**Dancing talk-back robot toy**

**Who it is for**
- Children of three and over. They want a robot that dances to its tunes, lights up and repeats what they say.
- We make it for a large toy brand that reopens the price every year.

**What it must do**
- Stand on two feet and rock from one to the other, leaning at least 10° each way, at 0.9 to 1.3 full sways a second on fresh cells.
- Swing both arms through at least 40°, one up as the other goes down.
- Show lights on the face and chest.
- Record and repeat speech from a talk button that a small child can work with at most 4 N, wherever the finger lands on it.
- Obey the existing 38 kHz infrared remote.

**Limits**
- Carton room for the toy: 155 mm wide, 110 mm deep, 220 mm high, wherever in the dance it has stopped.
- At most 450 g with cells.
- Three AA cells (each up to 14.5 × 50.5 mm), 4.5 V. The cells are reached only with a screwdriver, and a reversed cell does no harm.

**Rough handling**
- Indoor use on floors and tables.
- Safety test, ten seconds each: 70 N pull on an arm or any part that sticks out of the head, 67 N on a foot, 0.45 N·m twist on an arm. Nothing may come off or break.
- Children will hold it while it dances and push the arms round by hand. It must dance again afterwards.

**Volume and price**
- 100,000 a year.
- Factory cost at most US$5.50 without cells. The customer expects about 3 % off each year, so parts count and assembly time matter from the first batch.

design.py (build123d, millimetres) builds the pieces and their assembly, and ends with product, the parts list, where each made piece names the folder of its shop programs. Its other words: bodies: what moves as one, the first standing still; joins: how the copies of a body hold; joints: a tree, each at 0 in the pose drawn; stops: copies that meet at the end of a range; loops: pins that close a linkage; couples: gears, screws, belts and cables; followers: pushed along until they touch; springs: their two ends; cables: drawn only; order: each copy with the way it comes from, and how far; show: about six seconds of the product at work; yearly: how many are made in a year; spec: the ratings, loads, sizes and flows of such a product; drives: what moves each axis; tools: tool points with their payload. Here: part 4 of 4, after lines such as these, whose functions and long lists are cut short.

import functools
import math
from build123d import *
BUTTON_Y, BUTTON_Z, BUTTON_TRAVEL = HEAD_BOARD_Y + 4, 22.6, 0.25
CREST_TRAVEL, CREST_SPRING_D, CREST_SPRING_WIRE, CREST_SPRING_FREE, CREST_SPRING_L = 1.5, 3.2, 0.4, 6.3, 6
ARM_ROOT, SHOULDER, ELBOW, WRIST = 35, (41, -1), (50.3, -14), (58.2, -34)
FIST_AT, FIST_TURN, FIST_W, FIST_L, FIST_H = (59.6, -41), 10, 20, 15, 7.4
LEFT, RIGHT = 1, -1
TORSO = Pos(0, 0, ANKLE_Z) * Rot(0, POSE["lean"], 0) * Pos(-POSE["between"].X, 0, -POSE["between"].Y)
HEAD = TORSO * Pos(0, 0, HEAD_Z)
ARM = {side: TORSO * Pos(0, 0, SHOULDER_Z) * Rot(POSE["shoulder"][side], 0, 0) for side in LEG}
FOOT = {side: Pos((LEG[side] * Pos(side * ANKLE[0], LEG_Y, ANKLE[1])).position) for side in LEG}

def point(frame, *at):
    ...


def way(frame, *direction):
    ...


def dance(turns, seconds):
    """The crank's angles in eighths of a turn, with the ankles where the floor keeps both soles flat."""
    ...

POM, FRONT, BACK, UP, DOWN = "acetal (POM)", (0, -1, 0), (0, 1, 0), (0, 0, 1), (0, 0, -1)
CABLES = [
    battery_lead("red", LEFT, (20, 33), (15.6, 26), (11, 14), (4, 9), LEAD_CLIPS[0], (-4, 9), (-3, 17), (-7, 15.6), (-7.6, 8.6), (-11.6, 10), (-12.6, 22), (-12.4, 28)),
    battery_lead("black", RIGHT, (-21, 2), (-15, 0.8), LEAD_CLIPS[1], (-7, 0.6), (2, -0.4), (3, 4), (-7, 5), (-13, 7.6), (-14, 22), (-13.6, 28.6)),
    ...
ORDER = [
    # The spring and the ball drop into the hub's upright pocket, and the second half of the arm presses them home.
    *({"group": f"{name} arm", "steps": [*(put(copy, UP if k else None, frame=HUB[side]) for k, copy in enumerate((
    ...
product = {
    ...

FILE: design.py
    # 4.5 V, 0.5 A in the dance and 0.7 A as the motor starts or reverses: three AA cells, by the red and black leads and a 1 A plug, a guard against
    # reversed cells, a 0.75 A resettable fuse and a 4 A MOSFET, whose gate the power switch works with 0.05 mA; it feeds the bridge, the amplifier and the chest lamp.
    # 3.3 V, 60 mA: an MCP1700 on the main board; it feeds the controller, the sound memory and the head board.
    # Motor, 0.3 A at its rating: a DRV8833, which brakes, has dead time and limits it to 0.5 A, pulsed at 84 % in the dance; blue and yellow leads. Speaker: PAM8302A, white and grey leads.
    # Chest lamp: a MOSFET, orange and brown leads. Microphone: an MCP6002 on the head board, red lead; its can, black lead.
    # Eyes, crest lamp, talk switch, infrared receiver and the microphone's signal: the loom of eight wires through the neck.
    # The power switch cuts everything; there is no brake or encoder, and no wire enters an arm or leg.
    "cables": CABLES,
    "order": ORDER,
    "show": [{"move": {"crest": CREST_TRAVEL, "click": BUTTON_TRAVEL}, "seconds": 0.2}, {"move": {"crest": 0, "click": 0}, "light": True, "seconds": 0.2},
             *dance(range(45, 1081, 45), 0.12), *dance([1080], 0.2), *dance(range(1035, -1, -45), 0.12)],
    # The loads are the ten-second pull and twist of a toy's safety test.
    "spec": {"size": [138, 97, 197], "grams": 350, "volts": 4.5,
             "loads": [{"on": "Left arm top-1", "newtons": 70, "way": way(TORSO, 1, 0, 0), "at": point(ARM[LEFT], *SHOULDER, 0)},
                       {"on": "Left arm top-1", "newtons": 70, "way": way(ARM[LEFT], *FRONT), "at": point(ARM[LEFT], *FIST_AT, 0)},
                       {"on": "Left sole-1", "newtons": 67, "way": [1, 0, 0], "at": point(FOOT[LEFT], 0, 0, 0)},
                       {"on": "Ear-2", "newtons": 70, "way": way(HEAD, 1, 0, 0)},
                       {"joint": "left detent", "newton_metres": 0.45}]},
}
